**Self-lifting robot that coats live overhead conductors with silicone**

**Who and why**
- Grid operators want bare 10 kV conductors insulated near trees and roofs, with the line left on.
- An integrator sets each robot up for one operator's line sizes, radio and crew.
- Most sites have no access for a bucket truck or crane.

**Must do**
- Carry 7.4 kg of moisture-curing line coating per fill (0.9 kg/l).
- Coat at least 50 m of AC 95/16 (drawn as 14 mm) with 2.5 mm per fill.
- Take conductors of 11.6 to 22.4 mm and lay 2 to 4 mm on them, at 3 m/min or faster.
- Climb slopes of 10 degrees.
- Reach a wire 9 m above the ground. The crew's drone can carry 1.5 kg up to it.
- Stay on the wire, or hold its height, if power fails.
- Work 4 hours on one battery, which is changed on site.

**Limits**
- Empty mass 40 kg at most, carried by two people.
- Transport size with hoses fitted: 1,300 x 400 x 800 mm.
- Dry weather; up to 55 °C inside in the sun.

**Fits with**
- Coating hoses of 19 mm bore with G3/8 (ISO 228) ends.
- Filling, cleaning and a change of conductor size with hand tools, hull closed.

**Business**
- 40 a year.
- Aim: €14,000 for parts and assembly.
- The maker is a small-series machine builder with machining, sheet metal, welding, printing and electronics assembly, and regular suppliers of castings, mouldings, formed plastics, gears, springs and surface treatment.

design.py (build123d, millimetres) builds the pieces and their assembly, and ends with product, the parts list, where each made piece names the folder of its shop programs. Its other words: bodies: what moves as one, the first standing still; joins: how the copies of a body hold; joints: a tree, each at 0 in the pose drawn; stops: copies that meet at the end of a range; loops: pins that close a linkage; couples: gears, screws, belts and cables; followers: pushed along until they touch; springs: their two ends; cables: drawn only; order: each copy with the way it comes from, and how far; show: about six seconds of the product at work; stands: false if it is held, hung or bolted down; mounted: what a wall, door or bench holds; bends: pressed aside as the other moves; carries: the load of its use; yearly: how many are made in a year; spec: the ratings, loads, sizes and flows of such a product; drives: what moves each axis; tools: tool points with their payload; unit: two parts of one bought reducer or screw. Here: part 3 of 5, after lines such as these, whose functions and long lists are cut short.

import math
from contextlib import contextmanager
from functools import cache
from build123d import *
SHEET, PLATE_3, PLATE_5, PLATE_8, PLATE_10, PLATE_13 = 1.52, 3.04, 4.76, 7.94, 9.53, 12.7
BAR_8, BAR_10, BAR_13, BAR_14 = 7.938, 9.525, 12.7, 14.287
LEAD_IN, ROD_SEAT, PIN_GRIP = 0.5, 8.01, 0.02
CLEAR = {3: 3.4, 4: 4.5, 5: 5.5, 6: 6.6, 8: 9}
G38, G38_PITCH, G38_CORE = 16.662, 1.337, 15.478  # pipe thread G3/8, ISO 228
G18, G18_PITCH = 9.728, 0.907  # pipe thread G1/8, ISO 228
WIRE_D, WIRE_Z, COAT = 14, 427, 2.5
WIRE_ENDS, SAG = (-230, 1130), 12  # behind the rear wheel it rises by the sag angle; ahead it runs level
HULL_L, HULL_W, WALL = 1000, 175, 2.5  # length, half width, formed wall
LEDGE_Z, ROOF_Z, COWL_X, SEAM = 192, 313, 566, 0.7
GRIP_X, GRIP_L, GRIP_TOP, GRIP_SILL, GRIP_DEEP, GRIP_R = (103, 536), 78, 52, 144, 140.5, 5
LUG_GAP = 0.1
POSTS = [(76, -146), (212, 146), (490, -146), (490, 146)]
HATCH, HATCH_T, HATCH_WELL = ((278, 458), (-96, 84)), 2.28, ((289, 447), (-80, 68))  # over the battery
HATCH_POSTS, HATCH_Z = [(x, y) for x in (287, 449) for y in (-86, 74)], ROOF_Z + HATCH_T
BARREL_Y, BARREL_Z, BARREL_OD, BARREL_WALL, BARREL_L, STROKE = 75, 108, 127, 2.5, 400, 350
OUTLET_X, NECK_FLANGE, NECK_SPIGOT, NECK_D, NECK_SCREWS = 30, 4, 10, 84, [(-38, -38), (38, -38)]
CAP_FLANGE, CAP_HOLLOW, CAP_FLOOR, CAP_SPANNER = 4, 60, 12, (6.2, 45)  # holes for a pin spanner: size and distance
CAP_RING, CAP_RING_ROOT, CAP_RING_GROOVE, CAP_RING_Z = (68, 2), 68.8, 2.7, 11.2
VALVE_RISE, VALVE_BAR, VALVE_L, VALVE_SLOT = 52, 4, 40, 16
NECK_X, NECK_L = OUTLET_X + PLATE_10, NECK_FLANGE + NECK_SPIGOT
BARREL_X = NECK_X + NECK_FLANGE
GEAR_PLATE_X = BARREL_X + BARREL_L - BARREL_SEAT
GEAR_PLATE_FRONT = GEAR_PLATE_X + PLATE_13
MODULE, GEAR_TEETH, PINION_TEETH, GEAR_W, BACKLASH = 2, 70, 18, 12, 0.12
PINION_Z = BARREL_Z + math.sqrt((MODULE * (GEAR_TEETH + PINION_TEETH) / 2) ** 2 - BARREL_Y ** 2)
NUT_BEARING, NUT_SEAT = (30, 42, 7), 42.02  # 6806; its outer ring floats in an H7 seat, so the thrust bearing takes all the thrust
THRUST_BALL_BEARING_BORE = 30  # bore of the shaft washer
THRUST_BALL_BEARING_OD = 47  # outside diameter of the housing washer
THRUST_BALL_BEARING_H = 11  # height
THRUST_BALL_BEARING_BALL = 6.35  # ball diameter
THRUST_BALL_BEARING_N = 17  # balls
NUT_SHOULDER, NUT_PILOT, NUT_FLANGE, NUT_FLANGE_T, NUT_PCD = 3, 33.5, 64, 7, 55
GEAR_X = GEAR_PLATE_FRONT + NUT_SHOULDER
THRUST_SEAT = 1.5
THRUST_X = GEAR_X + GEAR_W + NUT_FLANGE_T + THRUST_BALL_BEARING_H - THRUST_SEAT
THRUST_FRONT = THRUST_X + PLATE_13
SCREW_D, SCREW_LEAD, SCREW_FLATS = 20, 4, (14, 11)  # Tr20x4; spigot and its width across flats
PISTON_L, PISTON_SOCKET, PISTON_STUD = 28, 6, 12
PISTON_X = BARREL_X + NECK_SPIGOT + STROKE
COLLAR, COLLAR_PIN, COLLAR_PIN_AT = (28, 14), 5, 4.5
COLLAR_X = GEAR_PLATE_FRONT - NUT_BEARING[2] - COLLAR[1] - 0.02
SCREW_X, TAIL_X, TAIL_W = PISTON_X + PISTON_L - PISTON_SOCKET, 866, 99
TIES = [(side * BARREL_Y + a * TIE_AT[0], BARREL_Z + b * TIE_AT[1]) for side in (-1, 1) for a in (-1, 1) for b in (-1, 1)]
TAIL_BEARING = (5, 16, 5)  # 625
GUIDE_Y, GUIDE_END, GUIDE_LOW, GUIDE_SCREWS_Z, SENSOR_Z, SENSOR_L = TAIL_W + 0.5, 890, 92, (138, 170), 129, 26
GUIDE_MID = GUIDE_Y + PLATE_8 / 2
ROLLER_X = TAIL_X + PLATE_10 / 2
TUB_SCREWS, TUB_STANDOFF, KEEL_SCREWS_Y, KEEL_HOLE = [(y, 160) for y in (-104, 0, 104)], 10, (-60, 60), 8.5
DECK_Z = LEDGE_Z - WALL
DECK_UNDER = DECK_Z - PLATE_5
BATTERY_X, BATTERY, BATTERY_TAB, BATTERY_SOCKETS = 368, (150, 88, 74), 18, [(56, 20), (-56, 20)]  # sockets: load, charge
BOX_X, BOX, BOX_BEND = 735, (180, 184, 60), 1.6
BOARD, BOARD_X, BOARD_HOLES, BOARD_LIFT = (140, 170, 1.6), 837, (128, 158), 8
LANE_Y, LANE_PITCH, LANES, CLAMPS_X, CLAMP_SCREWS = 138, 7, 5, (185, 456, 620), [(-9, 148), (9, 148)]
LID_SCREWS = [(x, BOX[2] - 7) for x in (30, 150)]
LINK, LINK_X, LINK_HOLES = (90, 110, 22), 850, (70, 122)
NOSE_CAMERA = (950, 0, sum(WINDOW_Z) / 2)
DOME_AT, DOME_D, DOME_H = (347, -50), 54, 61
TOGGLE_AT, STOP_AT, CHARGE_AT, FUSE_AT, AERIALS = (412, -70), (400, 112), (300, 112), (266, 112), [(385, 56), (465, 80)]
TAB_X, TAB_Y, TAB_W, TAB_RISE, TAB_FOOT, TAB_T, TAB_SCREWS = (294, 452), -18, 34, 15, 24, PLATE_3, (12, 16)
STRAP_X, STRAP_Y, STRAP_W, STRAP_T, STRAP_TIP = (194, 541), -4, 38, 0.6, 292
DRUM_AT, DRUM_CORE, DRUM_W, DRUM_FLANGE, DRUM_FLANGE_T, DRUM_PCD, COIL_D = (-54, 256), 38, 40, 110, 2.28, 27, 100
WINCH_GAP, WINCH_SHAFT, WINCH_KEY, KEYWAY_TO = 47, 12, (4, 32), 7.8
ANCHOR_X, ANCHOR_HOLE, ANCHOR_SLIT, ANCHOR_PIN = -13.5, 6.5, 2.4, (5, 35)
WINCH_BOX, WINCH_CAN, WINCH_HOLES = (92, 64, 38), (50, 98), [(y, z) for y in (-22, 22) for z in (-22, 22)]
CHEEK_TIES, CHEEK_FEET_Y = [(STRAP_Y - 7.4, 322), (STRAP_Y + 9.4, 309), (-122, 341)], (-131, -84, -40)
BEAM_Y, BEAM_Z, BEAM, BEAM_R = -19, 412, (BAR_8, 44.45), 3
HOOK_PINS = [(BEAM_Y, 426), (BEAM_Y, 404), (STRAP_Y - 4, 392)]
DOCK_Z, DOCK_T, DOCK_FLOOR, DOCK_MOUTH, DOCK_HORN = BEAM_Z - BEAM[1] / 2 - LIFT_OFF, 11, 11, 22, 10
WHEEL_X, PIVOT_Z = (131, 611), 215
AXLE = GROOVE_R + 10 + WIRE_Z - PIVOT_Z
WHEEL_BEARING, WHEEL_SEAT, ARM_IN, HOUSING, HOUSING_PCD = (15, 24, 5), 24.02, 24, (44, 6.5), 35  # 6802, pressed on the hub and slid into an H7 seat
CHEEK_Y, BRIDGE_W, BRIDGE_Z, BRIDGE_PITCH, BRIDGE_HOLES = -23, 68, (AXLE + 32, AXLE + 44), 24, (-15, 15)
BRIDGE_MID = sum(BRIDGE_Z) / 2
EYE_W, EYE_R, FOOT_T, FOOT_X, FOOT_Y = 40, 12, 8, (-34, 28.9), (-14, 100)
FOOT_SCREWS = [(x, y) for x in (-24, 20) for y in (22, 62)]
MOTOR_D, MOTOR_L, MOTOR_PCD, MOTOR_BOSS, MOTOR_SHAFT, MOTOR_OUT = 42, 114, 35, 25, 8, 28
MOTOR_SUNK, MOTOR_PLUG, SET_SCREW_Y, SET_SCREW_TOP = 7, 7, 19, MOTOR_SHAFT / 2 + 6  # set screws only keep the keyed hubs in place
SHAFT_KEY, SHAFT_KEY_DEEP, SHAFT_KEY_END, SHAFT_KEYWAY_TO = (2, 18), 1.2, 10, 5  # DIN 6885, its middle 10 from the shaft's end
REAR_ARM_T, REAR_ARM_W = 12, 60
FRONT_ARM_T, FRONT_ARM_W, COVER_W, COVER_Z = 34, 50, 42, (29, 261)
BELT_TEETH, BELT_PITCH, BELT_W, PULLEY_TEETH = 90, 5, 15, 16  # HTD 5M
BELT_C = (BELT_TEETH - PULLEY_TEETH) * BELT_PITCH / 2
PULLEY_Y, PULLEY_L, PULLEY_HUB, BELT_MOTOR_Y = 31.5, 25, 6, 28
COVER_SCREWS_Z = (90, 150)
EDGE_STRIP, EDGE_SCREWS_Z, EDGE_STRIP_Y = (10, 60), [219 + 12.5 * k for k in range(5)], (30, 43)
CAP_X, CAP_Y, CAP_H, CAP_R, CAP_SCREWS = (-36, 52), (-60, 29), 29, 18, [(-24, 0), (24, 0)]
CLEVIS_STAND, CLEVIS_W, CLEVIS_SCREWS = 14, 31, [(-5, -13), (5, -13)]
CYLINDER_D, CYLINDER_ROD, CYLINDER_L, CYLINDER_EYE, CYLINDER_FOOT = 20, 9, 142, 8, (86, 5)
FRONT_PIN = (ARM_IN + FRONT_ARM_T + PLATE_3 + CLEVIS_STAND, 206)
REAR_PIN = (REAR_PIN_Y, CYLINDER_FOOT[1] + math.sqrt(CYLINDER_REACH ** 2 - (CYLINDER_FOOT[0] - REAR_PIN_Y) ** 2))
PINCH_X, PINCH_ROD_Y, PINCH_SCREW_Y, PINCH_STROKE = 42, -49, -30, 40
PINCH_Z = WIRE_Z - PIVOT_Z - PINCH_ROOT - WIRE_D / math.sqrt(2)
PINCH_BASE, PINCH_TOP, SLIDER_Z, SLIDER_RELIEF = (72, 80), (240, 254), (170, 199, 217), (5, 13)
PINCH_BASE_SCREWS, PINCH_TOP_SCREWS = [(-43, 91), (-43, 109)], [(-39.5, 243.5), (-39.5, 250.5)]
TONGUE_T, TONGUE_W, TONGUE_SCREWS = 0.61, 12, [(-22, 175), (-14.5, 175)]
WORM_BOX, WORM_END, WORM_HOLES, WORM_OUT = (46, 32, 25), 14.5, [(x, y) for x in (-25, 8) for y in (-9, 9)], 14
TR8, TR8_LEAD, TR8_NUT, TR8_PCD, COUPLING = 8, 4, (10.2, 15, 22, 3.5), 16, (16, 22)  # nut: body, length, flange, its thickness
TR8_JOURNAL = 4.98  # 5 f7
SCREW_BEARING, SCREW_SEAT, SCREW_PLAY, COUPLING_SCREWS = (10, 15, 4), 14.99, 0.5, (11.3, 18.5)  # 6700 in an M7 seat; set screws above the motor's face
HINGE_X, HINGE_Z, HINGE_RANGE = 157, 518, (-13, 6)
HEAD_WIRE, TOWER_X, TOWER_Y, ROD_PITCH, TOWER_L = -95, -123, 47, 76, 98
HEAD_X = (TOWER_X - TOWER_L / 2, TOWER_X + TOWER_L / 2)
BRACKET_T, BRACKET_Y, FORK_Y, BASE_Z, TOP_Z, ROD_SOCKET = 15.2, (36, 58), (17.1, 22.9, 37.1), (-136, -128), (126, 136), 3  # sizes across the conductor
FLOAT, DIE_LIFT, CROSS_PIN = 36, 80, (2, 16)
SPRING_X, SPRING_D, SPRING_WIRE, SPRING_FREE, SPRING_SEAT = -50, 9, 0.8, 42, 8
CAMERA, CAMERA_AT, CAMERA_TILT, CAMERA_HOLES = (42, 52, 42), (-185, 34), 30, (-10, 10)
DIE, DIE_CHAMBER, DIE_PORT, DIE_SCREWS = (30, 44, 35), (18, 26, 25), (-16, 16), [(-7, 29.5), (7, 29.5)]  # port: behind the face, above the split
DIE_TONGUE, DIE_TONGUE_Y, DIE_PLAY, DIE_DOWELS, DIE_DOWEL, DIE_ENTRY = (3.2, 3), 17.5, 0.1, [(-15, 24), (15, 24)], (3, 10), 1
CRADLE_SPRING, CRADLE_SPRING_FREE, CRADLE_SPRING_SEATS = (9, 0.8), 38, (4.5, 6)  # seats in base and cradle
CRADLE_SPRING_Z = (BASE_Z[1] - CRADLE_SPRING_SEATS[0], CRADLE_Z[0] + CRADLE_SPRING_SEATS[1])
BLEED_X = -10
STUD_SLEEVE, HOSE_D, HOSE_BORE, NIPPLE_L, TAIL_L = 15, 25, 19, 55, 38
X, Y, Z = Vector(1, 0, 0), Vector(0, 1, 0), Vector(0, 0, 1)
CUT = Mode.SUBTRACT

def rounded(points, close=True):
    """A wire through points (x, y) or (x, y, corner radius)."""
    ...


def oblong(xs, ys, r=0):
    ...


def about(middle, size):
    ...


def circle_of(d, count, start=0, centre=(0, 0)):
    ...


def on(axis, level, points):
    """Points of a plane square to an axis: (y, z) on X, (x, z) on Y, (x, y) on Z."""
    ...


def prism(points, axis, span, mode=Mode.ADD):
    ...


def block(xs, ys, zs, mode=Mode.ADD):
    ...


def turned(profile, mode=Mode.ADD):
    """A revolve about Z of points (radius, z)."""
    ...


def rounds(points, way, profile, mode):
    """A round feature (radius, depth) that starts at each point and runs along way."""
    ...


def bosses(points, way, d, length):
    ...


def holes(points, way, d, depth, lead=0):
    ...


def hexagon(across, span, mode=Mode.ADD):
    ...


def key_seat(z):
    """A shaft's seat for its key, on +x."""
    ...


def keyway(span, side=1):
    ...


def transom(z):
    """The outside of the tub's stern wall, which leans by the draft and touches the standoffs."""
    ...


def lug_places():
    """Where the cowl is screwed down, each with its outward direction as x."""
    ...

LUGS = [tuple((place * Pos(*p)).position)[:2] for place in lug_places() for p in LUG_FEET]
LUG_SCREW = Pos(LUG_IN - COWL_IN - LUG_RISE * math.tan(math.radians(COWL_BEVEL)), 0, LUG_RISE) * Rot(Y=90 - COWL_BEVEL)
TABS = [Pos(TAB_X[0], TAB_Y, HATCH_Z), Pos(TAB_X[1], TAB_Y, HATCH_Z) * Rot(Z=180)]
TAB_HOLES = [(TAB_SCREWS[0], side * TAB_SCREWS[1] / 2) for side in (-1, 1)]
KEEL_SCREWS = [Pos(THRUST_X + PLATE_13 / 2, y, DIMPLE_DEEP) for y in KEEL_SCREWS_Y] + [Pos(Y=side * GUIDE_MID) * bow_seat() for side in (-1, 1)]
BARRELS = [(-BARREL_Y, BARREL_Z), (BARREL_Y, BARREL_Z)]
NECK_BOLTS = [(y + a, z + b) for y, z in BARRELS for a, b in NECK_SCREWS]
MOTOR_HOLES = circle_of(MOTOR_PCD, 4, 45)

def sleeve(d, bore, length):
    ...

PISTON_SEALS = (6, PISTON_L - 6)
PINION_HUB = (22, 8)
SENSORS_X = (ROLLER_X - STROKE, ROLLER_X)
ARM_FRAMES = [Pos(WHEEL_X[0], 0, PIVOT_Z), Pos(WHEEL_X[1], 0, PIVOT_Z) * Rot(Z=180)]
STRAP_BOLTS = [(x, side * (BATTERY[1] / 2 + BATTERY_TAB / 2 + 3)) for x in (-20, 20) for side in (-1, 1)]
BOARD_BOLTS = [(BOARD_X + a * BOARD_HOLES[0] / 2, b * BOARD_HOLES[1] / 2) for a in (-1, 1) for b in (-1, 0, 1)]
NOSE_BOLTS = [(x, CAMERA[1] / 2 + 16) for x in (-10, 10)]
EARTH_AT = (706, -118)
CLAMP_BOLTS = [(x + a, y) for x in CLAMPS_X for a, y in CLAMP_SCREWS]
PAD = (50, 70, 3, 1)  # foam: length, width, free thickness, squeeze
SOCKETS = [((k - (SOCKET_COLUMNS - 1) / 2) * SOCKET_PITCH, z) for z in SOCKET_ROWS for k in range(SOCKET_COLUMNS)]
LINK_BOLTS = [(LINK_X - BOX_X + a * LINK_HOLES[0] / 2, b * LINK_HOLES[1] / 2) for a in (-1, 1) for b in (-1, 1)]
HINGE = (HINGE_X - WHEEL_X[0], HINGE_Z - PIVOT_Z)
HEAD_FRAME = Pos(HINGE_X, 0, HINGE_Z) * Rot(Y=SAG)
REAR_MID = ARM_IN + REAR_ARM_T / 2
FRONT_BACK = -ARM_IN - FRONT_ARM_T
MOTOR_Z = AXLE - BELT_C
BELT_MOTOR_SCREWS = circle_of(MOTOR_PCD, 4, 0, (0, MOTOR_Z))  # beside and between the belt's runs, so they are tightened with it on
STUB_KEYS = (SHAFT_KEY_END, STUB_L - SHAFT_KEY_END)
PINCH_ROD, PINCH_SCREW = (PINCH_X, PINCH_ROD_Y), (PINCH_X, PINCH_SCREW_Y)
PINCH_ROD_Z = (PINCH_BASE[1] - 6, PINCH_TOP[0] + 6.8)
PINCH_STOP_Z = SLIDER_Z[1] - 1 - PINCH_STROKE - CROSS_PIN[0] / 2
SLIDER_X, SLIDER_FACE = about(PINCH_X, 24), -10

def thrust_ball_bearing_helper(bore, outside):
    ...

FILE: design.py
def make_thrust_ball_bearing_balls():
    with BuildPart() as balls:
        Cylinder((THRUST_BALL_BEARING_BORE + THRUST_BALL_BEARING_OD) / 4 + 0.58 * THRUST_BALL_BEARING_BALL, 0.35 * THRUST_BALL_BEARING_BALL)  # the cage
        Cylinder((THRUST_BALL_BEARING_BORE + THRUST_BALL_BEARING_OD) / 4 - 0.58 * THRUST_BALL_BEARING_BALL, THRUST_BALL_BEARING_H, mode=Mode.SUBTRACT)
        with PolarLocations((THRUST_BALL_BEARING_BORE + THRUST_BALL_BEARING_OD) / 4, THRUST_BALL_BEARING_N):
            Sphere(THRUST_BALL_BEARING_BALL / 2)
    return Pos(0, 0, THRUST_BALL_BEARING_H / 2) * balls.part


def make_thrust_ball_bearing_shaft_washer():
    return Location((0, 0, THRUST_BALL_BEARING_H), (180, 0, 0)) * thrust_ball_bearing_helper(THRUST_BALL_BEARING_BORE, THRUST_BALL_BEARING_OD - 0.2)


def make_o_ring(bore, cord):
    with BuildPart() as ring:
        Torus((bore + cord) / 2, cord / 2)
    return ring.part


def make_bearing_stack():
    """Five 683 bearings side by side."""
    with BuildPart() as stack:
        turned([(1.5, 0), *[(r, 3 * k + z) for k in range(5) for r, z in ((3.2, 0), (3.5, 0.3), (3.5, 2.7))], (3.2, 15), (1.5, 15)])
    return stack.part


def make_key():
    with BuildPart() as key:
        prism(oblong(about(0, WINCH_KEY[0]), about(0, WINCH_KEY[1]), WINCH_KEY[0] / 2), X, (WINCH_SHAFT / 2 - 2.5, WINCH_SHAFT / 2 + 1.5))
    return key.part


def make_shaft_key():
    floor = MOTOR_SHAFT / 2 - SHAFT_KEY_DEEP
    with BuildPart() as key:
        prism(oblong(about(0, SHAFT_KEY[0]), about(0, SHAFT_KEY[1]), SHAFT_KEY[0] / 2), X, (floor, floor + SHAFT_KEY[0]))
    return key.part


def make_gear_motor():
    """Planetary gearbox, brushless motor, then brake, encoder and driver under the end cap."""
    r = MOTOR_D / 2
    with BuildPart() as motor:
        turned([(0, -MOTOR_L), (r - 2, -MOTOR_L), (r, 2 - MOTOR_L), *[(r - d, z + dz) for z in (-89, -42) for d, dz in ((0, -0.4), (0.4, -0.4), (0.4, 0.4), (0, 0.4))], (r, -0.4), (r - 0.4, 0), (MOTOR_BOSS / 2, 0), (MOTOR_BOSS / 2, 2), (0, 2)])
        bosses([Z * -MOTOR_L], -Z, 10, MOTOR_PLUG)
        holes(on(Z, 0, MOTOR_HOLES), -Z, 3, 8)
        holes([Z * 2], -Z, MOTOR_SHAFT + 0.1, 16)
    return motor.part


def make_motor_shaft():
    with BuildPart() as shaft:
        turned([(0, -14), (MOTOR_SHAFT / 2, -14), (MOTOR_SHAFT / 2, MOTOR_OUT - 0.4), (MOTOR_SHAFT / 2 - 0.4, MOTOR_OUT), (0, MOTOR_OUT)])
        key_seat(MOTOR_OUT - SHAFT_KEY_END)
    return shaft.part


WORM_CAN_END = WORM_END - WORM_BOX[0] - 48


def make_worm_motor():
    """Worm gearbox, brushed motor and the oval cap of its encoder."""
    length, width, height = WORM_BOX
    with BuildPart() as motor:
        prism(oblong((WORM_END - length, WORM_END), about(0, width), 3), Z, (-height, 0))
        bosses([Vector()], Z, 10, 0.8)
        bosses([Vector(WORM_END - length, 0, -height / 2)], -X, 24.4, 34)
        prism(oblong(about(0, 36), (-height - 3, 0), 13), X, (WORM_CAN_END, WORM_CAN_END + 16))
        holes([Z], -Z, 6.1, 20)
        holes(on(Z, 0, WORM_HOLES), -Z, 3, 5)
    return motor.part


def make_worm_shaft():
    with BuildPart() as shaft:
        bosses([Z * -19], Z, 6, 19 + WORM_OUT)
        block((2.5, 4), (-4, 4), (3, WORM_OUT), CUT)
    return shaft.part


def make_winch_motor():
    length, height, thick = WINCH_BOX
    with BuildPart() as motor:
        prism(oblong((-height / 2, length - height / 2), about(0, height), 9), Z, (-thick, 0))
        bosses([Vector(length - height / 2, 0, -WINCH_CAN[0] / 2 - 0.5)], X, *WINCH_CAN)
        holes([Vector()], -Z, 16, 1)
        holes([Vector()], -Z, WINCH_SHAFT + 0.1, 30)
        holes([Z * -14], -Z, 20.2, 10)
        holes(on(Z, 0, WINCH_HOLES), -Z, CLEAR[4], thick)
    return motor.part


def make_winch_shaft():
    middle = PLATE_8 + WINCH_GAP / 2
    with BuildPart() as shaft:
        turned([(0, -30), (WINCH_SHAFT / 2, -30), (WINCH_SHAFT / 2, -23.95), (10, -23.95), (10, -14.05), (WINCH_SHAFT / 2, -14.05), (WINCH_SHAFT / 2, 2 * middle - 1), (WINCH_SHAFT / 2 - 1, 2 * middle), (0, 2 * middle)])
        prism(oblong(about(0, WINCH_KEY[0]), about(middle, WINCH_KEY[1]), WINCH_KEY[0] / 2), X, (WINCH_SHAFT / 2 - 2.5, WINCH_SHAFT), CUT)
    return shaft.part


def make_cylinder_tube():
    """An in-line electric cylinder; its foot pin lies along x."""
    with BuildPart() as tube:
        turned([(0, 13), (CYLINDER_D / 2, 13), (CYLINDER_D / 2, CYLINDER_L - 3), (CYLINDER_D / 2 - 3, CYLINDER_L), (0, CYLINDER_L)])
        prism([(-6, 14), (-6, -6, 6), (6, -6, 6), (6, 14)], X, about(0, CYLINDER_EYE))
        holes([X * -5], X, 8, 10)
        holes([Z * CYLINDER_L], -Z, CYLINDER_ROD + 0.1, 85)
    return tube.part


def make_cylinder_rod():
    with BuildPart() as ram:
        bosses([Z * -7], -Z, CYLINDER_ROD, 83)
        prism([(-6, -9), (-6, 6, 6), (6, 6, 6), (6, -9)], X, about(0, CYLINDER_EYE))
        holes([X * -5], X, 8, 10)
    return ram.part


def make_ram_screw():
    """Rolled Tr20x4, drawn at its major diameter; an M6 stud for the piston, a cross hole for the collar, and a tapped tail with two flats."""
    length = TAIL_X - SCREW_X
    with BuildPart() as screw:
        turned([(0, 0), (SCREW_D / 2 - 1, 0), (SCREW_D / 2, 1), (SCREW_D / 2, length), (SCREW_FLATS[0] / 2, length), (SCREW_FLATS[0] / 2, length + 9), (0, length + 9)])
        for side in (-1, 1):
            block(about(side * (SCREW_FLATS[1] / 2 + 2), 4), (-9, 9), (length, length + 9), CUT)
        bosses([Vector()], -Z, 6, PISTON_STUD)
        holes([Z * (length + 9)], -Z, 6, 18)
        holes([Vector(0, -SCREW_D / 2, COLLAR_X + COLLAR_PIN_AT - SCREW_X)], Y, COLLAR_PIN + 0.02, SCREW_D)
    return screw.part


def make_ram_nut():
    """Ordered with its screw, the journals turned to size; z = 0 at the gear's back."""
    journal, flange = NUT_BEARING[0] / 2, GEAR_W + NUT_FLANGE_T
    with BuildPart() as nut:
        turned([(SCREW_D / 2 + 0.05, -NUT_SHOULDER - NUT_BEARING[2]), (journal - LEAD_IN, -NUT_SHOULDER - NUT_BEARING[2]), (journal, LEAD_IN - NUT_SHOULDER - NUT_BEARING[2]), (journal, -NUT_SHOULDER), (NUT_PILOT / 2, -NUT_SHOULDER),
                (NUT_PILOT / 2, GEAR_W), (NUT_FLANGE / 2, GEAR_W), (NUT_FLANGE / 2, flange), (journal, flange), (journal, flange + 10), (SCREW_D / 2 + 0.05, flange + 10)])
        holes(on(Z, GEAR_W, circle_of(NUT_PCD, 4, 45)), Z, CLEAR[4], NUT_FLANGE_T)
    return nut.part


def make_small_screw(thread):
    """Rolled Tr8, drawn at its major diameter; a 6 end with a flat below, and above a journal that slides into a 5 bore."""
    journal = TR8_JOURNAL / 2
    with BuildPart() as screw:
        turned([(0, -8.5), (3, -8.5), (3, 0), (TR8 / 2, 0), (TR8 / 2, thread), (journal, thread), (journal, thread + 4.5), (journal - LEAD_IN, thread + 5), (0, thread + 5)])
        block((2.5, 4), (-4, 4), (-8.5, -1), CUT)
    return screw.part


def make_small_nut():
    body, length, flange, t = TR8_NUT
    with BuildPart() as nut:
        turned([(TR8 / 2 + 0.05, -t), (flange / 2, -t), (flange / 2, 0), (body / 2, 0), (body / 2, length - t), (TR8 / 2 + 0.05, length - t)])
        holes(on(Z, 0, circle_of(TR8_PCD, 4)), -Z, CLEAR[3], t)
    return nut.part


PULLEY_R, BELT_LAND, BELT_BACK = PULLEY_TEETH * BELT_PITCH / (2 * math.pi), 0.572, 1.168
BELT_TOOTH = [(-1.8, 0), (-1.4, 0.97), (-0.58, 1.9), (0.58, 1.9), (1.4, 0.97), (1.8, 0)]  # along the belt, depth under its land


def make_pulley():
    with BuildPart() as pulley:
        bosses([Vector()], Z, 2 * (PULLEY_R - BELT_LAND), PULLEY_L)
        groove = Face(rounded([(PULLEY_R, 1.65), (PULLEY_R - 2.73, 1.52, 1.45), (PULLEY_R - 2.73, -1.52, 1.45), (PULLEY_R, -1.65)]))
        extrude([Rot(Z=360 * k / PULLEY_TEETH) * groove for k in range(PULLEY_TEETH)], amount=PULLEY_L, dir=Z, mode=CUT)
        turned(oblong((8.5, 15), (0, PULLEY_HUB)), CUT)
        bosses([Z * PULLEY_HUB, Z * (PULLEY_L - 1.5)], Z, 28, 1.5)
        holes([Vector()], Z, MOTOR_SHAFT + 0.02, PULLEY_L)
        keyway((0, PULLEY_L), -1)
        holes([Vector(0, 8.5, PULLEY_HUB / 2)], -Y, 4, 8.5)
    return pulley.part


def make_timing_belt():
    """Round two equal pulleys, the second on +x."""
    def point(s, out):
        lap, s = divmod(s % (BELT_TEETH * BELT_PITCH), BELT_TEETH * BELT_PITCH / 2)
        a = max(s - BELT_C, 0) / PULLEY_R
        x, y = min(s, BELT_C) + (PULLEY_R + out) * math.sin(a), (PULLEY_R + out) * math.cos(a)
        return (BELT_C - x, -y) if lap else (x, y)
    back = PULLEY_R + BELT_BACK
    with BuildPart() as belt:
        prism(oblong((-back, BELT_C + back), (-back, back), back), Z, about(0, BELT_W))
        prism([point(k * BELT_PITCH + s, -BELT_LAND - depth) for k in range(BELT_TEETH) for s, depth in BELT_TOOTH], Z, about(0, BELT_W), CUT)
    return belt.part


def make_head_spring():
    return sleeve(SPRING_D, SPRING_D - 2 * SPRING_WIRE, SPRING_FITTED)


def make_cradle_spring():
    return sleeve(CRADLE_SPRING[0], CRADLE_SPRING[0] - 2 * CRADLE_SPRING[1], CRADLE_SPRING_Z[1] - CRADLE_SPRING_Z[0])


def make_relief_valve():
    """Its poppet reaches to the barrel's end, so that nothing cures before it; it blows off outside the stern, where the knob lifts it to let the air out."""
    with BuildPart() as valve:
        turned([(0, -NECK_L + 1), (3.5, -NECK_L + 1), (3.5, -8), (G18 / 2, -8), (G18 / 2, 0), (5.5, 0), (5.5, VALVE_L - 8), (1.5, VALVE_L - 8), (1.5, VALVE_L - 4), (4.5, VALVE_L - 4), (4.5, VALVE_L), (0, VALVE_L)])
        hexagon(13, (VALVE_L - 16, VALVE_L - 8))
        holes([Vector(-8, 0, VALVE_L - 12)], X, 4, 8)
    return valve.part


def make_nipple():
    with BuildPart() as nipple:
        bosses([Z * -11], Z, G38, 11)
        bosses([Vector()], Z, 23, NIPPLE_L - 14)
        hexagon(22, (NIPPLE_L - 14, NIPPLE_L))
        holes([Z * NIPPLE_L], -Z, G38, 11)
        holes([Z * -11], Z, 12, 11 + NIPPLE_L)
    return nipple.part


def make_hose_tail():
    barbs = [(r, z + dz) for z in (22, 27, 32) for r, dz in ((HOSE_BORE / 2 + 0.7, 0), (HOSE_BORE / 2 - 0.3, 5))]
    with BuildPart() as tail:
        turned([(6, -9), (G38 / 2, -9), (G38 / 2, 0), (HOSE_BORE / 2 + 0.7, 0), *barbs, (HOSE_BORE / 2 - 1, TAIL_L), (6, TAIL_L)])
        hexagon(22, (0, 8))
        holes([Vector()], Z, 12, 8)
    return tail.part


def make_hose_clip():
    """The worm clip, and the length of hose that it squeezes."""
    with BuildPart() as clip:
        turned(oblong((HOSE_BORE / 2 + 0.7, HOSE_D / 2 + 0.8), (12, 21)))
        bosses([Vector(HOSE_D / 2 + 3, -8, 16.5)], Y, 8, 17)
        bosses([Vector(HOSE_D / 2 + 3, 9, 16.5)], Y, 6.5, 12)
    return clip.part


def make_bleed_screw():
    with BuildPart() as screw:
        turned([(0, -8), (2, -8), (2, 0), (4, 0), (4, 2), (2, 7), (0, 7)])
        with Locations((0, 0, 11.5)):
            Torus(5, 1.25, rotation=(0, 90, 0))
    return screw.part


def make_camera():
    """Looks along +x."""
    length, width, height = CAMERA
    with BuildPart() as camera:
        prism(oblong(about(0, length), about(0, height), 3), Y, about(0, width))
        holes([X * (length / 2)], -X, 30, 2, 1)
        bosses([X * (length / 2 - 2)], X, 16, 3)
        holes([Vector(x, width / 2, 0) for x in CAMERA_HOLES], -Y, 3, 7)
    return camera.part


def make_dome_camera():
    r = DOME_D / 2
    with BuildPart() as dome:
        turned([(0, -12), (6, -12), (6, 0), (r, 0), (r, DOME_H - 3, r - 9.5), (9, DOME_H - 3), (9, DOME_H), (0, DOME_H)])
        extrude(Plane((17, -4, 42), z_dir=(3, -1, 2)) * Face(Wire.make_circle(40)), amount=30, mode=CUT)
        holes([Vector(17, -4, 42)], Vector(-3, 1, -2), 18, 3)
    return dome.part


def make_panel_part(thread, below, above):
    """A switch, socket or aerial: its threaded neck, and the steps (diameter, height) below and above the panel's face."""
    with BuildPart() as part:
        for way, steps in ((-1, [(thread, 10), *below]), (1, above)):
            z = 0
            for d, height in steps:
                bosses([Z * (way * z)], Z * way, d, height)
                z += height
    return part.part


def make_main_switch():
    with BuildPart() as switch:
        add(make_panel_part(12, [(11.5, 16)], [(17, 3), (11, 8)]))
        rounds([Z * 9], Vector(1, 0, 1), [(2, 0), (2, 14), (3.4, 17), (3.4, 20), (2, 22)], Mode.ADD)
    return switch.part


def make_sensor(length):
    """An M8 barrel; it senses at z = 0."""
    with BuildPart() as sensor:
        bosses([Vector()], Z, 8, length)
    return sensor.part


def make_screw_encoder():
    with BuildPart() as encoder:
        bosses([Vector()], -Z, 8, 6)
        bosses([Vector()], Z, 14, 21)
    return encoder.part


def make_battery():
    with BuildPart() as battery:
        prism(oblong(about(0, BATTERY[0]), about(0, BATTERY[1]), 6), Z, (0, BATTERY[2]))
        holes(on(Z, BATTERY[2], BATTERY_SOCKETS), -Z, 12, 9)
    return battery.part


BATTERY_PLUG = (18, 20)  # its lead leaves along +y: how far out and how high

def make_battery_plug():
    with BuildPart() as angled:
        turned([(0, -8), (6, -8), (6, 0), (8, 0), (8, 11), (6.5, 11), (6.5, BATTERY_PLUG[1] + 6, 3), (0, BATTERY_PLUG[1] + 6)])
        bosses([Z * BATTERY_PLUG[1]], Y, 10, BATTERY_PLUG[0])
    return angled.part


def make_link():
    with BuildPart() as link:
        prism(oblong(about(0, LINK[0]), about(0, LINK[1]), 4), Z, (0, LINK[2]))
        prism(oblong(about(0, LINK[0]), about(0, LINK_HOLES[1] + 10), 4), Z, (0, 2))
        holes(on(Z, 0, [(x + BOX_X - LINK_X, y) for x, y in LINK_BOLTS]), Z, 3.4, 2)
    return link.part


def make_strap_coil():
    with BuildPart() as coil:
        add(sleeve(COIL_D, DRUM_CORE, STRAP_W))
        block((-DRUM_CORE / 2 - 1, ANCHOR_X), about(0, 2 * STRAP_T), (0, STRAP_W))
        bosses([X * ANCHOR_X], Z, ANCHOR_PIN[0] + 2 * STRAP_T, STRAP_W)
        holes([X * ANCHOR_X], Z, ANCHOR_PIN[0], STRAP_W)
    return coil.part


def make_strap_end():
    """The strap's sewn end, folded round the hanger's three pins."""
    (near, far), (back, front), (y, z) = about(STRAP_Y, STRAP_T), about(BEAM_Y, 11), HOOK_PINS[2]
    with BuildPart() as strap:
        prism([(back, 431.5, 5), (front, 431.5, 5), (front, 402, 3), (y + 5.5, z + 5, 4), (y + 5.5, z - 4, 4), (far, z - 11), (far, STRAP_TIP), (near, STRAP_TIP), (near, z - 11), (y - 5, z - 5, 4), (back, 400, 5)], X, about(0, STRAP_W))
        holes(on(X, -STRAP_W / 2, HOOK_PINS), X, BAR_8, STRAP_W)
    return strap.part


KINK = HEAD_FRAME * Pos(0, 0, HEAD_WIRE)
KINK_X = KINK.position.X + (KINK.position.Z - WIRE_Z) / math.tan(math.radians(SAG))


def make_conductor():
    tail = (WIRE_ENDS[0], WIRE_Z + (KINK_X - WIRE_ENDS[0]) * math.tan(math.radians(SAG)))
    path = Plane.XZ * rounded([(WIRE_ENDS[1], WIRE_Z), (KINK_X, WIRE_Z, 20), tail], False)
    with BuildPart() as wire:
        sweep(Plane((WIRE_ENDS[1], 0, WIRE_Z), z_dir=X) * Face(Wire.make_circle(WIRE_D / 2)), path)
        bosses([(HEAD_FRAME * Pos(HEAD_X[0] - DIE[0] - 4, 0, HEAD_WIRE)).position], Vector(-1, 0, math.tan(math.radians(SAG))), WIRE_D + 2 * COAT, 180)  # the fresh coat
    return wire.part


# Where each copy stands, on which body, and the order in which it goes in

PLACES, BODIES, JOINS, STEPS = {}, {"line": []}, [], [[]]


def at(origin, z=Z, x=None):
    return Plane(Vector(origin), x_dir=x, z_dir=z).location


def along_x(x, y, z, angle=0):
    return at((x, y, z), X, Y) * Rot(Z=angle)


def copy_of(name, body, place):
    PLACES.setdefault(name, []).append(place)
    BODIES.setdefault(body, []).append(f"{name}-{len(PLACES[name])}")
    return BODIES[body][-1]


def step(copies, way=None, travel=40, **how):
    STEPS[-1].append({"put": copies, **({"from": [round(v, 5) for v in way], "travel": travel} if way else {}), **how})
    return copies if len(copies) > 1 else copies[0]


def put(name, body, places, way=None, travel=40, **how):
    return step([copy_of(name, body, p) for p in (places if isinstance(places, list) else [places])], way, travel, **how)


def way_of(place, way=Z):
    return (place * Pos(way)).position - place.position


def push(name, body, place, into, join="press", travel=15):
    """A bush or pin, pressed in against its own z."""
    copy = put(name, body, place, way_of(place), travel)
    JOINS.append([copy, into, join])
    return copy


def screws(kind, m, length, body, points, out, frame=Location()):
    name = f"{kind} screw {'M' * (kind != 'Tapping')}{m}x{length}"
    return put(name, body, [frame * at(p, out) for p in points], way_of(frame, out), length + 25)


def bearing(name, housing, shaft, place, way):
    """Both rings in one step; housing and shaft are (body, copy)."""
    rings = [copy_of(f"Bearing {name} {ring}", body, place) for ring, (body, _) in (("outer", housing), ("inner", shaft))]
    step(rings, way, 30)
    JOINS.extend([ring, mate, "press"] for ring, (_, mate) in zip(rings, (housing, shaft)) if mate)
    return rings


@contextmanager
def group(name, way=None, travel=60, **how):
    STEPS.append([])
    yield
    steps = STEPS.pop()
    STEPS[-1].append({"group": name, "steps": steps})
    step(["@" + name], way, travel, **how)


SIDES = {"near": -1, "far": 1}
ENDS = ("rear", "front")


def mesh_angle(y):
    """The turn of a nut's gear at which it meshes with the pinion."""
    line = math.degrees(math.atan2(BARREL_Z - PINION_Z, y))
    return line + 180 + 180 / GEAR_TEETH + line * PINION_TEETH / GEAR_TEETH


def fit_gear_motor(name, body, turning, place, turn=0):
    """The motor with the key in its shaft, from behind; its case may stand turned."""
    with group(f"{turning} motor", way_of(place, -Z), 50):
        step([copy_of(name, body, place * Rot(Z=turn)), copy_of(f"{name} shaft", turning, place)])
        put("Shaft key", turning, place * Pos(Z=MOTOR_OUT - SHAFT_KEY_END), way_of(place, X))


def build_extruder():
    put("Gear plate", "frame", Pos(GEAR_PLATE_X))
    for k, (side, s) in enumerate(SIDES.items(), 1):
        bearing("6806", ("frame", None), (f"{side} nut", f"Ram nut-{k}"), along_x(GEAR_PLATE_FRONT - NUT_BEARING[2], s * BARREL_Y, BARREL_Z), X)
    fit_gear_motor("Extruder motor", "frame", "pinion", along_x(GEAR_PLATE_X + MOTOR_SUNK, 0, PINION_Z))
    screws("Countersunk", 3, 12, "frame", on(X, GEAR_PLATE_FRONT, circle_of(MOTOR_PCD, 4, 45, (0, PINION_Z))), X)
    put("Pinion", "pinion", along_x(GEAR_X, 0, PINION_Z), X)
    screws("Set", 4, 6, "pinion", [(GEAR_X + GEAR_W + PINION_HUB[1] / 2, 0, PINION_Z + SET_SCREW_TOP)], Z)
    for k, (side, s) in enumerate(SIDES.items(), 1):
        body, hub = f"{side} nut", along_x(GEAR_X, s * BARREL_Y, BARREL_Z, mesh_angle(s * BARREL_Y))
        with group(f"{side} screw", X, 80):
            step([copy_of("Ram nut", body, hub), copy_of("Ram screw", "ram", along_x(SCREW_X, s * BARREL_Y, BARREL_Z))])
            put("Gear", body, hub, -X, 70)
            screws("Cap", 4, 16, body, on(Z, GEAR_W + NUT_FLANGE_T, circle_of(NUT_PCD, 4, 45)), Z, hub)
        seat = at((THRUST_X + THRUST_SEAT, s * BARREL_Y, BARREL_Z), -X)
        step([copy_of(f"Thrust ball bearing {part}", owner, seat) for part, owner in (("shaft washer", body), ("balls", body), ("housing washer", "frame"))], X, 420)
        JOINS.append([f"Thrust ball bearing shaft washer-{k}", f"Ram nut-{k}", "press"])
        collar = along_x(COLLAR_X, s * BARREL_Y, BARREL_Z)
        push("Pin 5x28", "ram", collar * at((0, COLLAR[0] / 2, COLLAR_PIN_AT), -Y), put("Stop collar", "ram", collar, -X), travel=40)
    put("Gear spacer", "frame", [at(p, X) for p in on(X, GEAR_PLATE_FRONT, TIES)], X)
    with group("guide", X, 420):
        put("Thrust plate", "frame", Pos(THRUST_X))
        put("Guide frame", "frame", [Pos(THRUST_FRONT, s * GUIDE_MID) for s in (-1, 1)], X)
        screws("Cap", 4, 20, "frame", on(X, THRUST_X, [(s * GUIDE_MID, z) for s in (-1, 1) for z in GUIDE_SCREWS_Z]), -X)
        put("Tail plate", "ram", Pos(TAIL_X, 0, BARREL_Z), X)
        for side, s in SIDES.items():
            end = at((ROLLER_X, s * TAIL_W, BARREL_Z), Y * s)
            put("Washer M5", "ram", end, Y * s)
            bearing("625", (f"{side} roller", None), ("ram", None), end * Pos(Z=1), Y * s)
            screws("Button", 5, 12, "ram", [Z * (1 + TAIL_BEARING[2])], Z, end)
        put("Stroke sensor", "frame", [at((x, -GUIDE_Y - 1, SENSOR_Z), -Y) for x in SENSORS_X], -Y)
        put("Sensor nut", "frame", [at((x, -GUIDE_Y - PLATE_8, SENSOR_Z), -Y) for x in SENSORS_X], -Y)
    put("Large washer M6", "ram", [at(p, X) for p in on(X, TAIL_X + PLATE_10, BARRELS)], X)
    screws("Cap", 6, 16, "ram", on(X, TAIL_X + PLATE_10 + 1.6, BARRELS), X)
    for side, s in SIDES.items():
        with group(f"{side} piston", -X):
            put("Piston", "ram", along_x(PISTON_X, s * BARREL_Y, BARREL_Z))
            put("O-ring", "ram", [along_x(PISTON_X + z, s * BARREL_Y, BARREL_Z) for z in PISTON_SEALS], in_place="opened")
    put("Barrel", "frame", [along_x(BARREL_X, *p) for p in BARRELS], -X, 150)
    put("Tie bar", "frame", [at(p, X) for p in on(X, NECK_X, TIES)], -X, 420)
    screws("Cap", 5, 70, "frame", on(X, THRUST_FRONT, TIES), X)
    for side, s in SIDES.items():
        with group(f"{side} neck", -X):
            put("Barrel neck", "frame", along_x(NECK_X, s * BARREL_Y, BARREL_Z))
            put("O-ring", "frame", along_x(BARREL_X + NECK_SPIGOT / 2, s * BARREL_Y, BARREL_Z), in_place="opened")
    put("Outlet plate", "frame", Pos(OUTLET_X), -X)
    screws("Cap", 5, 20, "frame", on(X, OUTLET_X, TIES), -X)
    screws("Cap", 4, 16, "frame", on(X, OUTLET_X, NECK_BOLTS), -X)
    put("Standoff M4", "frame", [at(p, -X) for p in on(X, OUTLET_X, TUB_SCREWS)], -X)


def wheel_place(k):
    """+z toward the arm; its set screw faces the tail."""
    return at((WHEEL_X[k], 0, PIVOT_Z + AXLE), *((Y, -Z), (-Y, Z))[k])


def build_wheel(k):
    """Wheel, bridge and cheek, which both arms share. The bearings are pressed onto the bare hub; their outer rings then slide into arm and housing, with retaining compound."""
    end, frame, axle = ENDS[k], ARM_FRAMES[k], wheel_place(k)
    arm, wheel, out = f"{end} arm", f"{end} wheel", way_of(axle)
    with group(wheel, -out, 70):
        hub = put("Wheel hub", wheel, axle)
        JOINS.append([put("Wheel tread", wheel, axle, in_place="poured"), hub, "overmould"])
        rings = [bearing("6802", (arm, None), (wheel, hub), axle * Pos(Z=z), way)[0] for z, way in ((ARM_IN, out), (CHEEK_Y + 1, -out))]
        if k:
            with group("stub shaft", out):
                put("Stub shaft", wheel, axle * Pos(Z=8))
                put("Shaft key", wheel, [axle * Pos(Z=8 + z) for z in STUB_KEYS], way_of(axle, X))
            screws("Set", 4, 6, wheel, [(0, SET_SCREW_TOP, SET_SCREW_Y)], Y, axle)
    if not k:
        screws("Set", 4, 6, wheel, [(0, SET_SCREW_TOP, SET_SCREW_Y)], Y, axle)
    put("Wheel bridge", arm, frame * Pos(Z=BRIDGE_MID), -out)
    screws("Cap", 5, (20, 16)[k], arm, [(x, ARM_IN + (REAR_ARM_T, 8)[k], BRIDGE_MID) for x in BRIDGE_HOLES], Y, frame)
    with group(f"{end} cheek", -out):
        put("Wheel cheek", arm, frame * Pos(0, CHEEK_Y, AXLE))
        housing = put("Bearing housing", arm, axle * Pos(Z=CHEEK_Y), out)
        screws("Button", 3, 10, arm, on(Y, CHEEK_Y - PLATE_5, circle_of(HOUSING_PCD, 4, 0, (0, AXLE))), -Y, frame)
    JOINS.extend([ring, seat, "glue"] for ring, seat in zip(rings, (f"{end.title()} arm-1", housing)))
    screws("Button", 5, 12, arm, [(i * BRIDGE_PITCH, CHEEK_Y - PLATE_5, BRIDGE_MID) for i in (-1, 0, 1)], -Y, frame)


def fit_edge_strip(k, edge):
    arm, place = f"{ENDS[k]} arm", ARM_FRAMES[k] * at((edge, EDGE_STRIP_Y[k], 0), X, Z)
    put("Edge strip", arm, place, way_of(place))
    put("Strip screw", arm, [place * Pos(z, 0, SHEET) for z in EDGE_SCREWS_Z], way_of(place), 30)


def build_screw_drive(motor, shaft, body, turning, base):
    up, k = way_of(motor), len(PLACES.get("Coupling", ())) + 1
    bearing("6700", (body, base), (turning, f"Coupling-{k}"), shaft * Pos(Z=8 - SCREW_BEARING[2]), up)
    put("Coupling", turning, shaft * Pos(Z=1 + COUPLING[1]) * Rot(X=180), up)
    step([copy_of("Worm motor", body, motor), copy_of("Worm motor shaft", turning, shaft)], -up, 30)
    screws("Cap", 3, 12, body, on(Z, 8, WORM_HOLES), Z, motor)
    screws("Set", 4, 5, turning, [(7.5, 0, COUPLING_SCREWS[0])], X, shaft)


def build_rear_arm():
    frame, back = ARM_FRAMES[0], ARM_IN + REAR_ARM_T
    put("Rear arm", "rear arm", frame)
    for y, way in ((ARM_IN, -Y), (back, Y)):
        push("Bush 8x5.5", "rear arm", frame * at((HINGE[0], y, HINGE[1]), way), "Rear arm-1")
    fit_edge_strip(0, BRIDGE_W / 2 + 1)
    fit_gear_motor("Wheel motor", "rear arm", "rear wheel", frame * at((0, back, AXLE), -Y, -Z))
    screws("Countersunk", 3, 16, "rear arm", on(Y, ARM_IN, circle_of(MOTOR_PCD, 4, 45, (0, AXLE))), -Y, frame)
    build_wheel(0)
    put("Clevis", "rear arm", frame * Pos(0, back, REAR_PIN[1]), Y)
    screws("Button", 4, 12, "rear arm", [(x, back + 5, REAR_PIN[1] + z) for x, z in CLEVIS_SCREWS], Y, frame)


FRONT = Pos(WHEEL_X[1], 0, PIVOT_Z)
PINCH_THREAD = PINCH_TOP[0] - 1 - PINCH_BASE[0] - 1 - COUPLING[1] - SCREW_PLAY
DIE_THREAD = TOP_Z[0] - BASE_Z[0] - 1 - COUPLING[1] - SCREW_PLAY


def build_front_arm():
    arm = "front arm"
    put("Front arm", arm, FRONT)
    fit_edge_strip(1, FRONT_ARM_W / 2)
    fit_gear_motor("Wheel motor", arm, "front pulley", FRONT * at((0, -BELT_MOTOR_Y, MOTOR_Z), -Y, Z), 45)
    build_wheel(1)
    pulleys = {body: FRONT * at((0, -PULLEY_Y - PULLEY_L, z), Y, -Z) for body, z in (("front pulley", MOTOR_Z), ("front wheel", AXLE))}
    with group("belt drive", -Y):
        put("Timing belt", arm, FRONT * at((0, -PULLEY_Y - (PULLEY_L - PULLEY_HUB) / 2, MOTOR_Z), Y, Z))
        for body, place in pulleys.items():
            put("Pulley", body, place, way_of(place, X * (1 if body == "front wheel" else -1)), 20)
    for body, place in pulleys.items():
        screws("Set", 4, 5, body, [(0, MOTOR_SHAFT / 2 + 5, PULLEY_HUB / 2)], Y, place)
    screws("Button", 3, 8, arm, on(Y, -ARM_IN - MOTOR_SUNK, BELT_MOTOR_SCREWS), -Y, FRONT)  # with the motor drawn down until the belt is taut
    put("Belt cover", arm, FRONT * Pos(Y=FRONT_BACK), -Y)
    screws("Button", 4, 10, arm, [(0, FRONT_BACK - PLATE_3, z) for z in COVER_SCREWS_Z], -Y, FRONT)
    put("Clevis", arm, ARM_FRAMES[1] * Pos(0, PLATE_3 - FRONT_BACK, FRONT_PIN[1]), -Y)
    screws("Button", 4, 16, arm, [(x, FRONT_BACK - PLATE_3 - 5, FRONT_PIN[1] + z) for x, z in CLEVIS_SCREWS], -Y, FRONT)
    shaft = FRONT * Pos(*PINCH_SCREW, PINCH_BASE[0])
    with group("pinch drive", X):
        build_screw_drive(shaft * Rot(Z=-90), shaft, arm, "pinch screw", put("Pinch base", arm, FRONT))
    screws("Cap", 4, 12, arm, on(X, FRONT_ARM_W / 2 + 4.5, PINCH_BASE_SCREWS), X, FRONT)
    with group("pinch rod", Z):
        bar = put("Pinch rod", arm, FRONT * Pos(*PINCH_ROD, PINCH_ROD_Z[0]))
        push("Spring pin", arm, FRONT * at((PINCH_X - CROSS_PIN[1] / 2, PINCH_ROD_Y, PINCH_STOP_Z), X), bar, travel=25)
    JOINS.append([bar, "Pinch base-1", "glue"])  # retaining compound
    with group("pinch slider", path=[[0, 0, 51], [80, 0, 0]]):
        put("Pinch slider", "pinch", FRONT)
        for z, way in ((SLIDER_Z[2], Z), (SLIDER_Z[1], -Z)):
            push("Bush 8x7.5", "pinch", FRONT * at((*PINCH_ROD, z), way), "Pinch slider-1")
        step([copy_of("Lead nut", "pinch", FRONT * Pos(*PINCH_SCREW, SLIDER_Z[0])), copy_of("Pinch screw", "pinch screw", shaft * Pos(Z=1 + COUPLING[1]))], -Z, 90)
        screws("Cap", 3, 10, "pinch", on(Z, SLIDER_Z[0] - TR8_NUT[3], circle_of(TR8_PCD, 2, 0, PINCH_SCREW)), -Z, FRONT)
        put("Pinch roller", "pinch roller", FRONT * at((PINCH_X, 0, PINCH_Z), Y), Y)
        put("Shoulder screw 6", "pinch", FRONT * at((PINCH_X, SLIDER_FACE, PINCH_Z), Y), Y)
    put("Contact tongue", "pinch", FRONT * Pos(SLIDER_X[1]), Y, 70)
    screws("Button", 3, 6, "pinch", on(X, SLIDER_X[1] + TONGUE_T, TONGUE_SCREWS), X, FRONT)
    screws("Set", 4, 5, "pinch screw", [(7.5, 0, COUPLING_SCREWS[1])], X, shaft)
    JOINS.append([put("Encoder magnet", "pinch screw", shaft * Pos(Z=6 + COUPLING[1] + PINCH_THREAD), Z), "Pinch screw-1", "glue"])
    with group("pinch top", path=[[0, 0, 9], [60, 0, 0]]):
        put("Pinch top", arm, FRONT)
        push("Bush 5x5", arm, FRONT * at((*PINCH_SCREW, PINCH_TOP[0]), -Z), "Pinch top-1")
        put("Screw encoder", arm, FRONT * Pos(*PINCH_SCREW, PINCH_TOP[1]), Z)
    screws("Cap", 3, 30, arm, on(X, PINCH_X + 7, PINCH_TOP_SCREWS), X, FRONT)
    put("Arm cap", arm, FRONT * Pos(Z=BRIDGE_Z[1]), Z)
    screws("Cap", 4, 12, arm, on(Z, BRIDGE_Z[1] + 4, CAP_SCREWS), Z, FRONT)


def cylinder_ends(k):
    return [(ARM_FRAMES[k] * Pos(0, *p)).position for p in (CYLINDER_FOOT, (REAR_PIN, FRONT_PIN)[k])]


def mount_arm(k):
    end, frame = ENDS[k], ARM_FRAMES[k]
    put("Arm foot", "frame", frame, Z)
    screws("Cap", 5, 12, "frame", on(Z, DECK_UNDER - PIVOT_Z, FOOT_SCREWS), -Z, frame)
    with group(f"{end} arm", Z):
        (build_rear_arm, build_front_arm)[k]()
        for s in (-1, 1):
            push("Bush 10x12", f"{end} arm", frame * at(X * (s * EYE_W / 2), X * s), f"{end.title()} arm-1")
    put("Shoulder screw 10", "frame", frame * at(X * (-EYE_W / 2 - 1.05), X), way_of(frame, X), 75)
    foot, top = cylinder_ends(k)
    with group(f"{end} cylinder", way_of(frame, Y)):
        halves = step([copy_of("Cylinder tube", f"{end} cylinder", at(foot, top - foot, X)), copy_of("Cylinder rod", f"{end} rod", at(top, top - foot, X))])
        for half, body, eye in zip(halves, (f"{end} cylinder", f"{end} rod"), (foot, top)):
            for s in (-1, 1):
                push("Bush 6x4", body, at(eye + X * (s * CYLINDER_EYE / 2), X * s), half)
    for body, pin in (("frame", foot), (f"{end} arm", top)):
        put("Shoulder screw 6", body, at(pin - way_of(frame, X) * 5.1, way_of(frame, X)), way_of(frame, X))


def winch_motor_place(k):
    """On the cheek that faces the other winch."""
    s = (1, -1)[k]
    return at((STRAP_X[k] + s * (WINCH_GAP / 2 + PLATE_8), *DRUM_AT), X * -s, Y)


def dock_place(k):
    """Against the same cheek as the motor."""
    return Pos(STRAP_X[k] + (1, -1)[k] * (WINCH_GAP / 2 + PLATE_8 + PLATE_13 / 2))


DOCK_SENSORS = [dock_place(k) * at((0, BEAM_Y, DOCK_Z - 1), -Z, Y) for k in (0, 1)]


def build_winch(k):
    drum, motor = f"{ENDS[k]} drum", winch_motor_place(k)
    out, hub = way_of(motor), motor * Pos(Z=PLATE_8 + WINCH_GAP / 2)

    def cheek(s):
        x = STRAP_X[k] + s * out.X * (WINCH_GAP + PLATE_8) / 2
        push("Bush 12x9", "frame", at((x - s * out.X * PLATE_8 / 2, *DRUM_AT), out * -s), put("Winch cheek", "frame", Pos(x)))

    cheek(-1)
    step([copy_of("Winch motor", "frame", motor), copy_of("Winch motor shaft", drum, motor)], -out, 80)
    screws("Cap", 4, 45, "frame", on(Z, -WINCH_BOX[2], WINCH_HOLES), -Z, motor)
    put("Drum key", drum, hub, way_of(hub, X), 60)
    with group(drum, out, 70):
        core = put("Drum core", drum, hub)
        JOINS.append([put("Strap coil", drum, hub * Pos(Z=-STRAP_W / 2), in_place="wound"), core, "linked"])
        put("Pin 5x35", drum, hub * Pos(ANCHOR_X, 0, -ANCHOR_PIN[1] / 2), out, 50)
        for flip in (Location(), Rot(X=180)):
            put("Drum flange", drum, hub * flip * Pos(Z=DRUM_W / 2), way_of(hub * flip))
            screws("Countersunk", 3, 8, drum, on(Z, DRUM_W / 2 + DRUM_FLANGE_T, circle_of(DRUM_PCD, 3)), Z, hub * flip)
    put("Strap guide", "frame", [at(p, X) for p in on(X, STRAP_X[k] - WINCH_GAP / 2, CHEEK_TIES)], out, 60)
    with group(f"{ENDS[k]} winch cheek", out):
        cheek(1)
    for way, spots in ((out, CHEEK_TIES), (-out, CHEEK_TIES[2:])):
        screws("Button", 4, 16, "frame", on(X, STRAP_X[k] + way.X * (WINCH_GAP / 2 + PLATE_8), spots), way)
    with group(f"{ENDS[k]} dock", -out):
        put("Dock", "frame", dock_place(k))
        put("Dock sensor", "frame", DOCK_SENSORS[k], Z)
        put("Sensor nut", "frame", DOCK_SENSORS[k] * Pos(Z=DOCK_T - 1), -Z, 20)
    screws("Button", 4, 30, "frame", on(X, -out.X * PLATE_13 / 2, CHEEK_TIES[:2]), -out, dock_place(k))


BOX_AT = Pos(BOX_X, 0, DECK_Z)
BOARD_Z = DECK_Z + SHEET + BOARD_LIFT
LID_Z = DECK_Z + BOX[2] + BOX_BEND + SHEET
BATTERY_PLUGS = [Pos(BATTERY_X + x, y, DECK_Z + SHEET + BATTERY[2]) for x, y in BATTERY_SOCKETS]


def build_electrics():
    put("Battery tray", "frame", Pos(BATTERY_X, 0, DECK_Z), Z)
    put("Battery", "frame", Pos(BATTERY_X, 0, DECK_Z + SHEET), Z)
    with group("battery strap", Z, 100):
        strap = put("Battery strap", "frame", Pos(BATTERY_X, 0, DECK_Z + SHEET))
        JOINS.append([put("Battery pad", "frame", Pos(BATTERY_X, 0, DECK_Z + SHEET + BATTERY[2] - PAD[3]), -Z, 100), strap, "glue"])
    screws("Cap", 4, 8, "frame", on(Z, 2 * SHEET, STRAP_BOLTS), Z, Pos(BATTERY_X, 0, DECK_Z))
    put("Battery plug", "frame", BATTERY_PLUGS, Z)
    with group("control box", Z):
        put("Control box", "frame", BOX_AT)
        put("Panel plug", "frame", [BOX_AT * at(p, -X) for p in on(X, 0, SOCKETS)], -X)
        put("Panel nut M12", "frame", [BOX_AT * at(p, X, Z) for p in on(X, SHEET, SOCKETS)], X)
    put("Standoff M3", "frame", [Pos(*p, DECK_Z + SHEET) for p in BOARD_BOLTS], Z, 70)
    put("Control board", "frame", Pos(BOARD_X, 0, BOARD_Z), Z, 70)
    screws("Button", 3, 6, "frame", on(Z, BOARD_Z + BOARD[2], BOARD_BOLTS), Z)
    with group("lid", Z):
        put("Box lid", "frame", BOX_AT)
        put("Radio and video link", "frame", Pos(LINK_X, 0, LID_Z), Z)
        screws("Tapping", 2.9, 6.5, "frame", on(Z, LID_Z - DECK_Z + 2, LINK_BOLTS), Z, BOX_AT)
    for s in (-1, 1):
        screws("Tapping", 2.9, 6.5, "frame", on(Y, s * (BOX[1] / 2 + SHEET), LID_SCREWS), Y * s, BOX_AT)
    with group("nose camera", Z):
        put("Camera bracket", "frame", Pos(NOSE_CAMERA[0], 0, DECK_Z))
        put("Camera", "frame", Pos(*NOSE_CAMERA), -Y)
        screws("Button", 3, 6, "frame", [(x, CAMERA[1] / 2 + SHEET, 0) for x in CAMERA_HOLES], Y, Pos(*NOSE_CAMERA))
    screws("Button", 4, 6, "frame", on(Z, SHEET, NOSE_BOLTS), Z, Pos(NOSE_CAMERA[0], 0, DECK_Z))
    screws("Button", 4, 5, "frame", [(*EARTH_AT, DECK_Z)], Z)
    put("Cable clamp", "frame", [Pos(x, 0, DECK_Z) for x in CLAMPS_X], Z)
    screws("Button", 3, 8, "frame", on(Z, DECK_Z + 4, CLAMP_BOLTS), Z)


def fit_panel(top, t, *fittings):
    for name, nut, spot in fittings:
        put(name, "frame", Pos(*spot, top), Z)
        put(f"Panel nut {nut}", "frame", at((*spot, top - t), -Z), -Z)


def build_hull():
    with group("belt shell", Z, 480):
        put("Belt shell", "frame", Location())
        fit_panel(ROOF_Z, WALL, ("Charge socket", "M12", CHARGE_AT), ("Charge fuse", "M12", FUSE_AT), ("Stop button", "M16", STOP_AT), ("Aerial", "SMA", AERIALS[1]))
    screws("Button", 4, 10, "frame", on(Z, ROOF_Z, POSTS), Z)
    with group("hatch", Z):
        put("Hatch", "frame", Pos(Z=ROOF_Z))
        for place in TABS:
            put("Hatch tab", "frame", place, Z)
            screws("Button", 4, 12, "frame", on(Z, TAB_T, TAB_HOLES), Z, place)
            put("Lock nut M4", "frame", [place * at(p, -Z) for p in on(Z, -HATCH_T, TAB_HOLES)], -Z)
        fit_panel(HATCH_Z, HATCH_T, ("Dome camera", "M12", DOME_AT), ("Main switch", "M12", TOGGLE_AT), ("Aerial", "SMA", AERIALS[0]))
    screws("Button", 4, 12, "frame", on(Z, HATCH_Z, HATCH_POSTS), Z)
    for place in lug_places():
        push("Insert M3", "frame", place * LUG_SCREW * Pos(Z=-WALL - LUG_GAP), put("Cowl lug", "frame", place, Z))
    screws("Cap", 3, 12, "frame", on(Z, LEDGE_Z + 4, LUGS), Z)
    with group("cowl", Z, 380):
        put("Cowl", "frame", Location())
        JOINS.append([put("Window", "frame", Location(), path=[[-30, 0, 0], [0, 0, -120]]), "Cowl-1", "glue"])
    for place in lug_places():
        screws("Button", 3, 8, "frame", [Vector()], Z, place * LUG_SCREW)
    with group("tub", -Z, 240):
        put("Tub", "frame", Location())
        for x in GRIP_X:
            for turn in (0, 180):
                JOINS.append([put("Grip pocket", "frame", Pos(x) * Rot(Z=turn), way_of(Rot(Z=turn), Z - Y), 60), "Tub-1", "glue"])
    screws("Button", 4, 10, "frame", on(X, transom(TUB_SCREWS[0][1]) - 0.04, TUB_SCREWS), -X)
    for seat in KEEL_SCREWS:
        put("Keel sleeve", "frame", seat, way_of(seat, -Z))
        put("Large washer M4", "frame", seat * Rot(X=180), way_of(seat, -Z))
        screws("Button", 4, 12, "frame", [-Z], -Z, seat)
    for side, y, turn in (("near", -BARREL_Y, 180), ("far", BARREL_Y, 0)):
        with group(f"{side} cap", -X):
            put("Outlet cap", "frame", along_x(NECK_X, y, BARREL_Z))
            put("Cap ring", "frame", along_x(NECK_X + CAP_RING_Z, y, BARREL_Z), in_place="opened")
        put("Relief valve", "frame", at((NECK_X, y, BARREL_Z + VALVE_RISE), -X, Z), -X, 60)
        put("Nipple", "frame", at((OUTLET_END, y, BARREL_Z), -X, Y), -X, 60)
        hose_tail("frame", at((OUTLET_END - NIPPLE_L, y, BARREL_Z), -X, Y) * Rot(Z=turn))


def hose_tail(body, place):
    step([copy_of("Hose tail", body, place), copy_of("Hose clip", body, place)], way_of(place), 30)


OUTLET_END = NECK_X + NECK_L - CAP_FLOOR
DIE_HALVES = {"tower": HEAD_FRAME * Pos(HEAD_X[0], 0, HEAD_WIRE) * Rot(X=180), "carriage": HEAD_FRAME * Pos(HEAD_X[0], 0, HEAD_WIRE)}
DIE_TAILS = {body: place * at((DIE_PORT[0], DIE[1] / 2, DIE_PORT[1]), Y, -X) for body, place in DIE_HALVES.items()}
SPRING_FOOT = Vector(HINGE_X + SPRING_X, REAR_MID, PIVOT_Z + BRIDGE_Z[1] - 2)
SPRING_TOP = (HEAD_FRAME * Pos(SPRING_X, REAR_MID, SPRING_SEAT - BRACKET_T / 2)).position
SPRING_FITTED = round(SPRING_TOP.Z - SPRING_FOOT.Z - (SPRING_FOOT.X + SPRING_D / 2 - SPRING_TOP.X) * math.tan(math.radians(SAG)) - 0.05, 1)


def fit_die(body):
    place = DIE_HALVES[body]
    if body == "carriage":
        for y, z in DIE_DOWELS:
            push("Pin 3x10", body, place * at((DIE_DOWEL[1] / 2, y, z), -X), "Die carriage-1")
    put("Die half", body, place, way_of(place, -X))
    screws("Cap", 4, 40, body, on(X, -DIE[0], DIE_SCREWS), -X, place)
    hose_tail(body, DIE_TAILS[body])
    if body == "carriage":
        put("Bleed screw", body, place * Pos(BLEED_X, 0, DIE[2]), way_of(place))
    else:
        screws("Button", 4, 8, body, [(BLEED_X, 0, DIE[2])], Z, place)
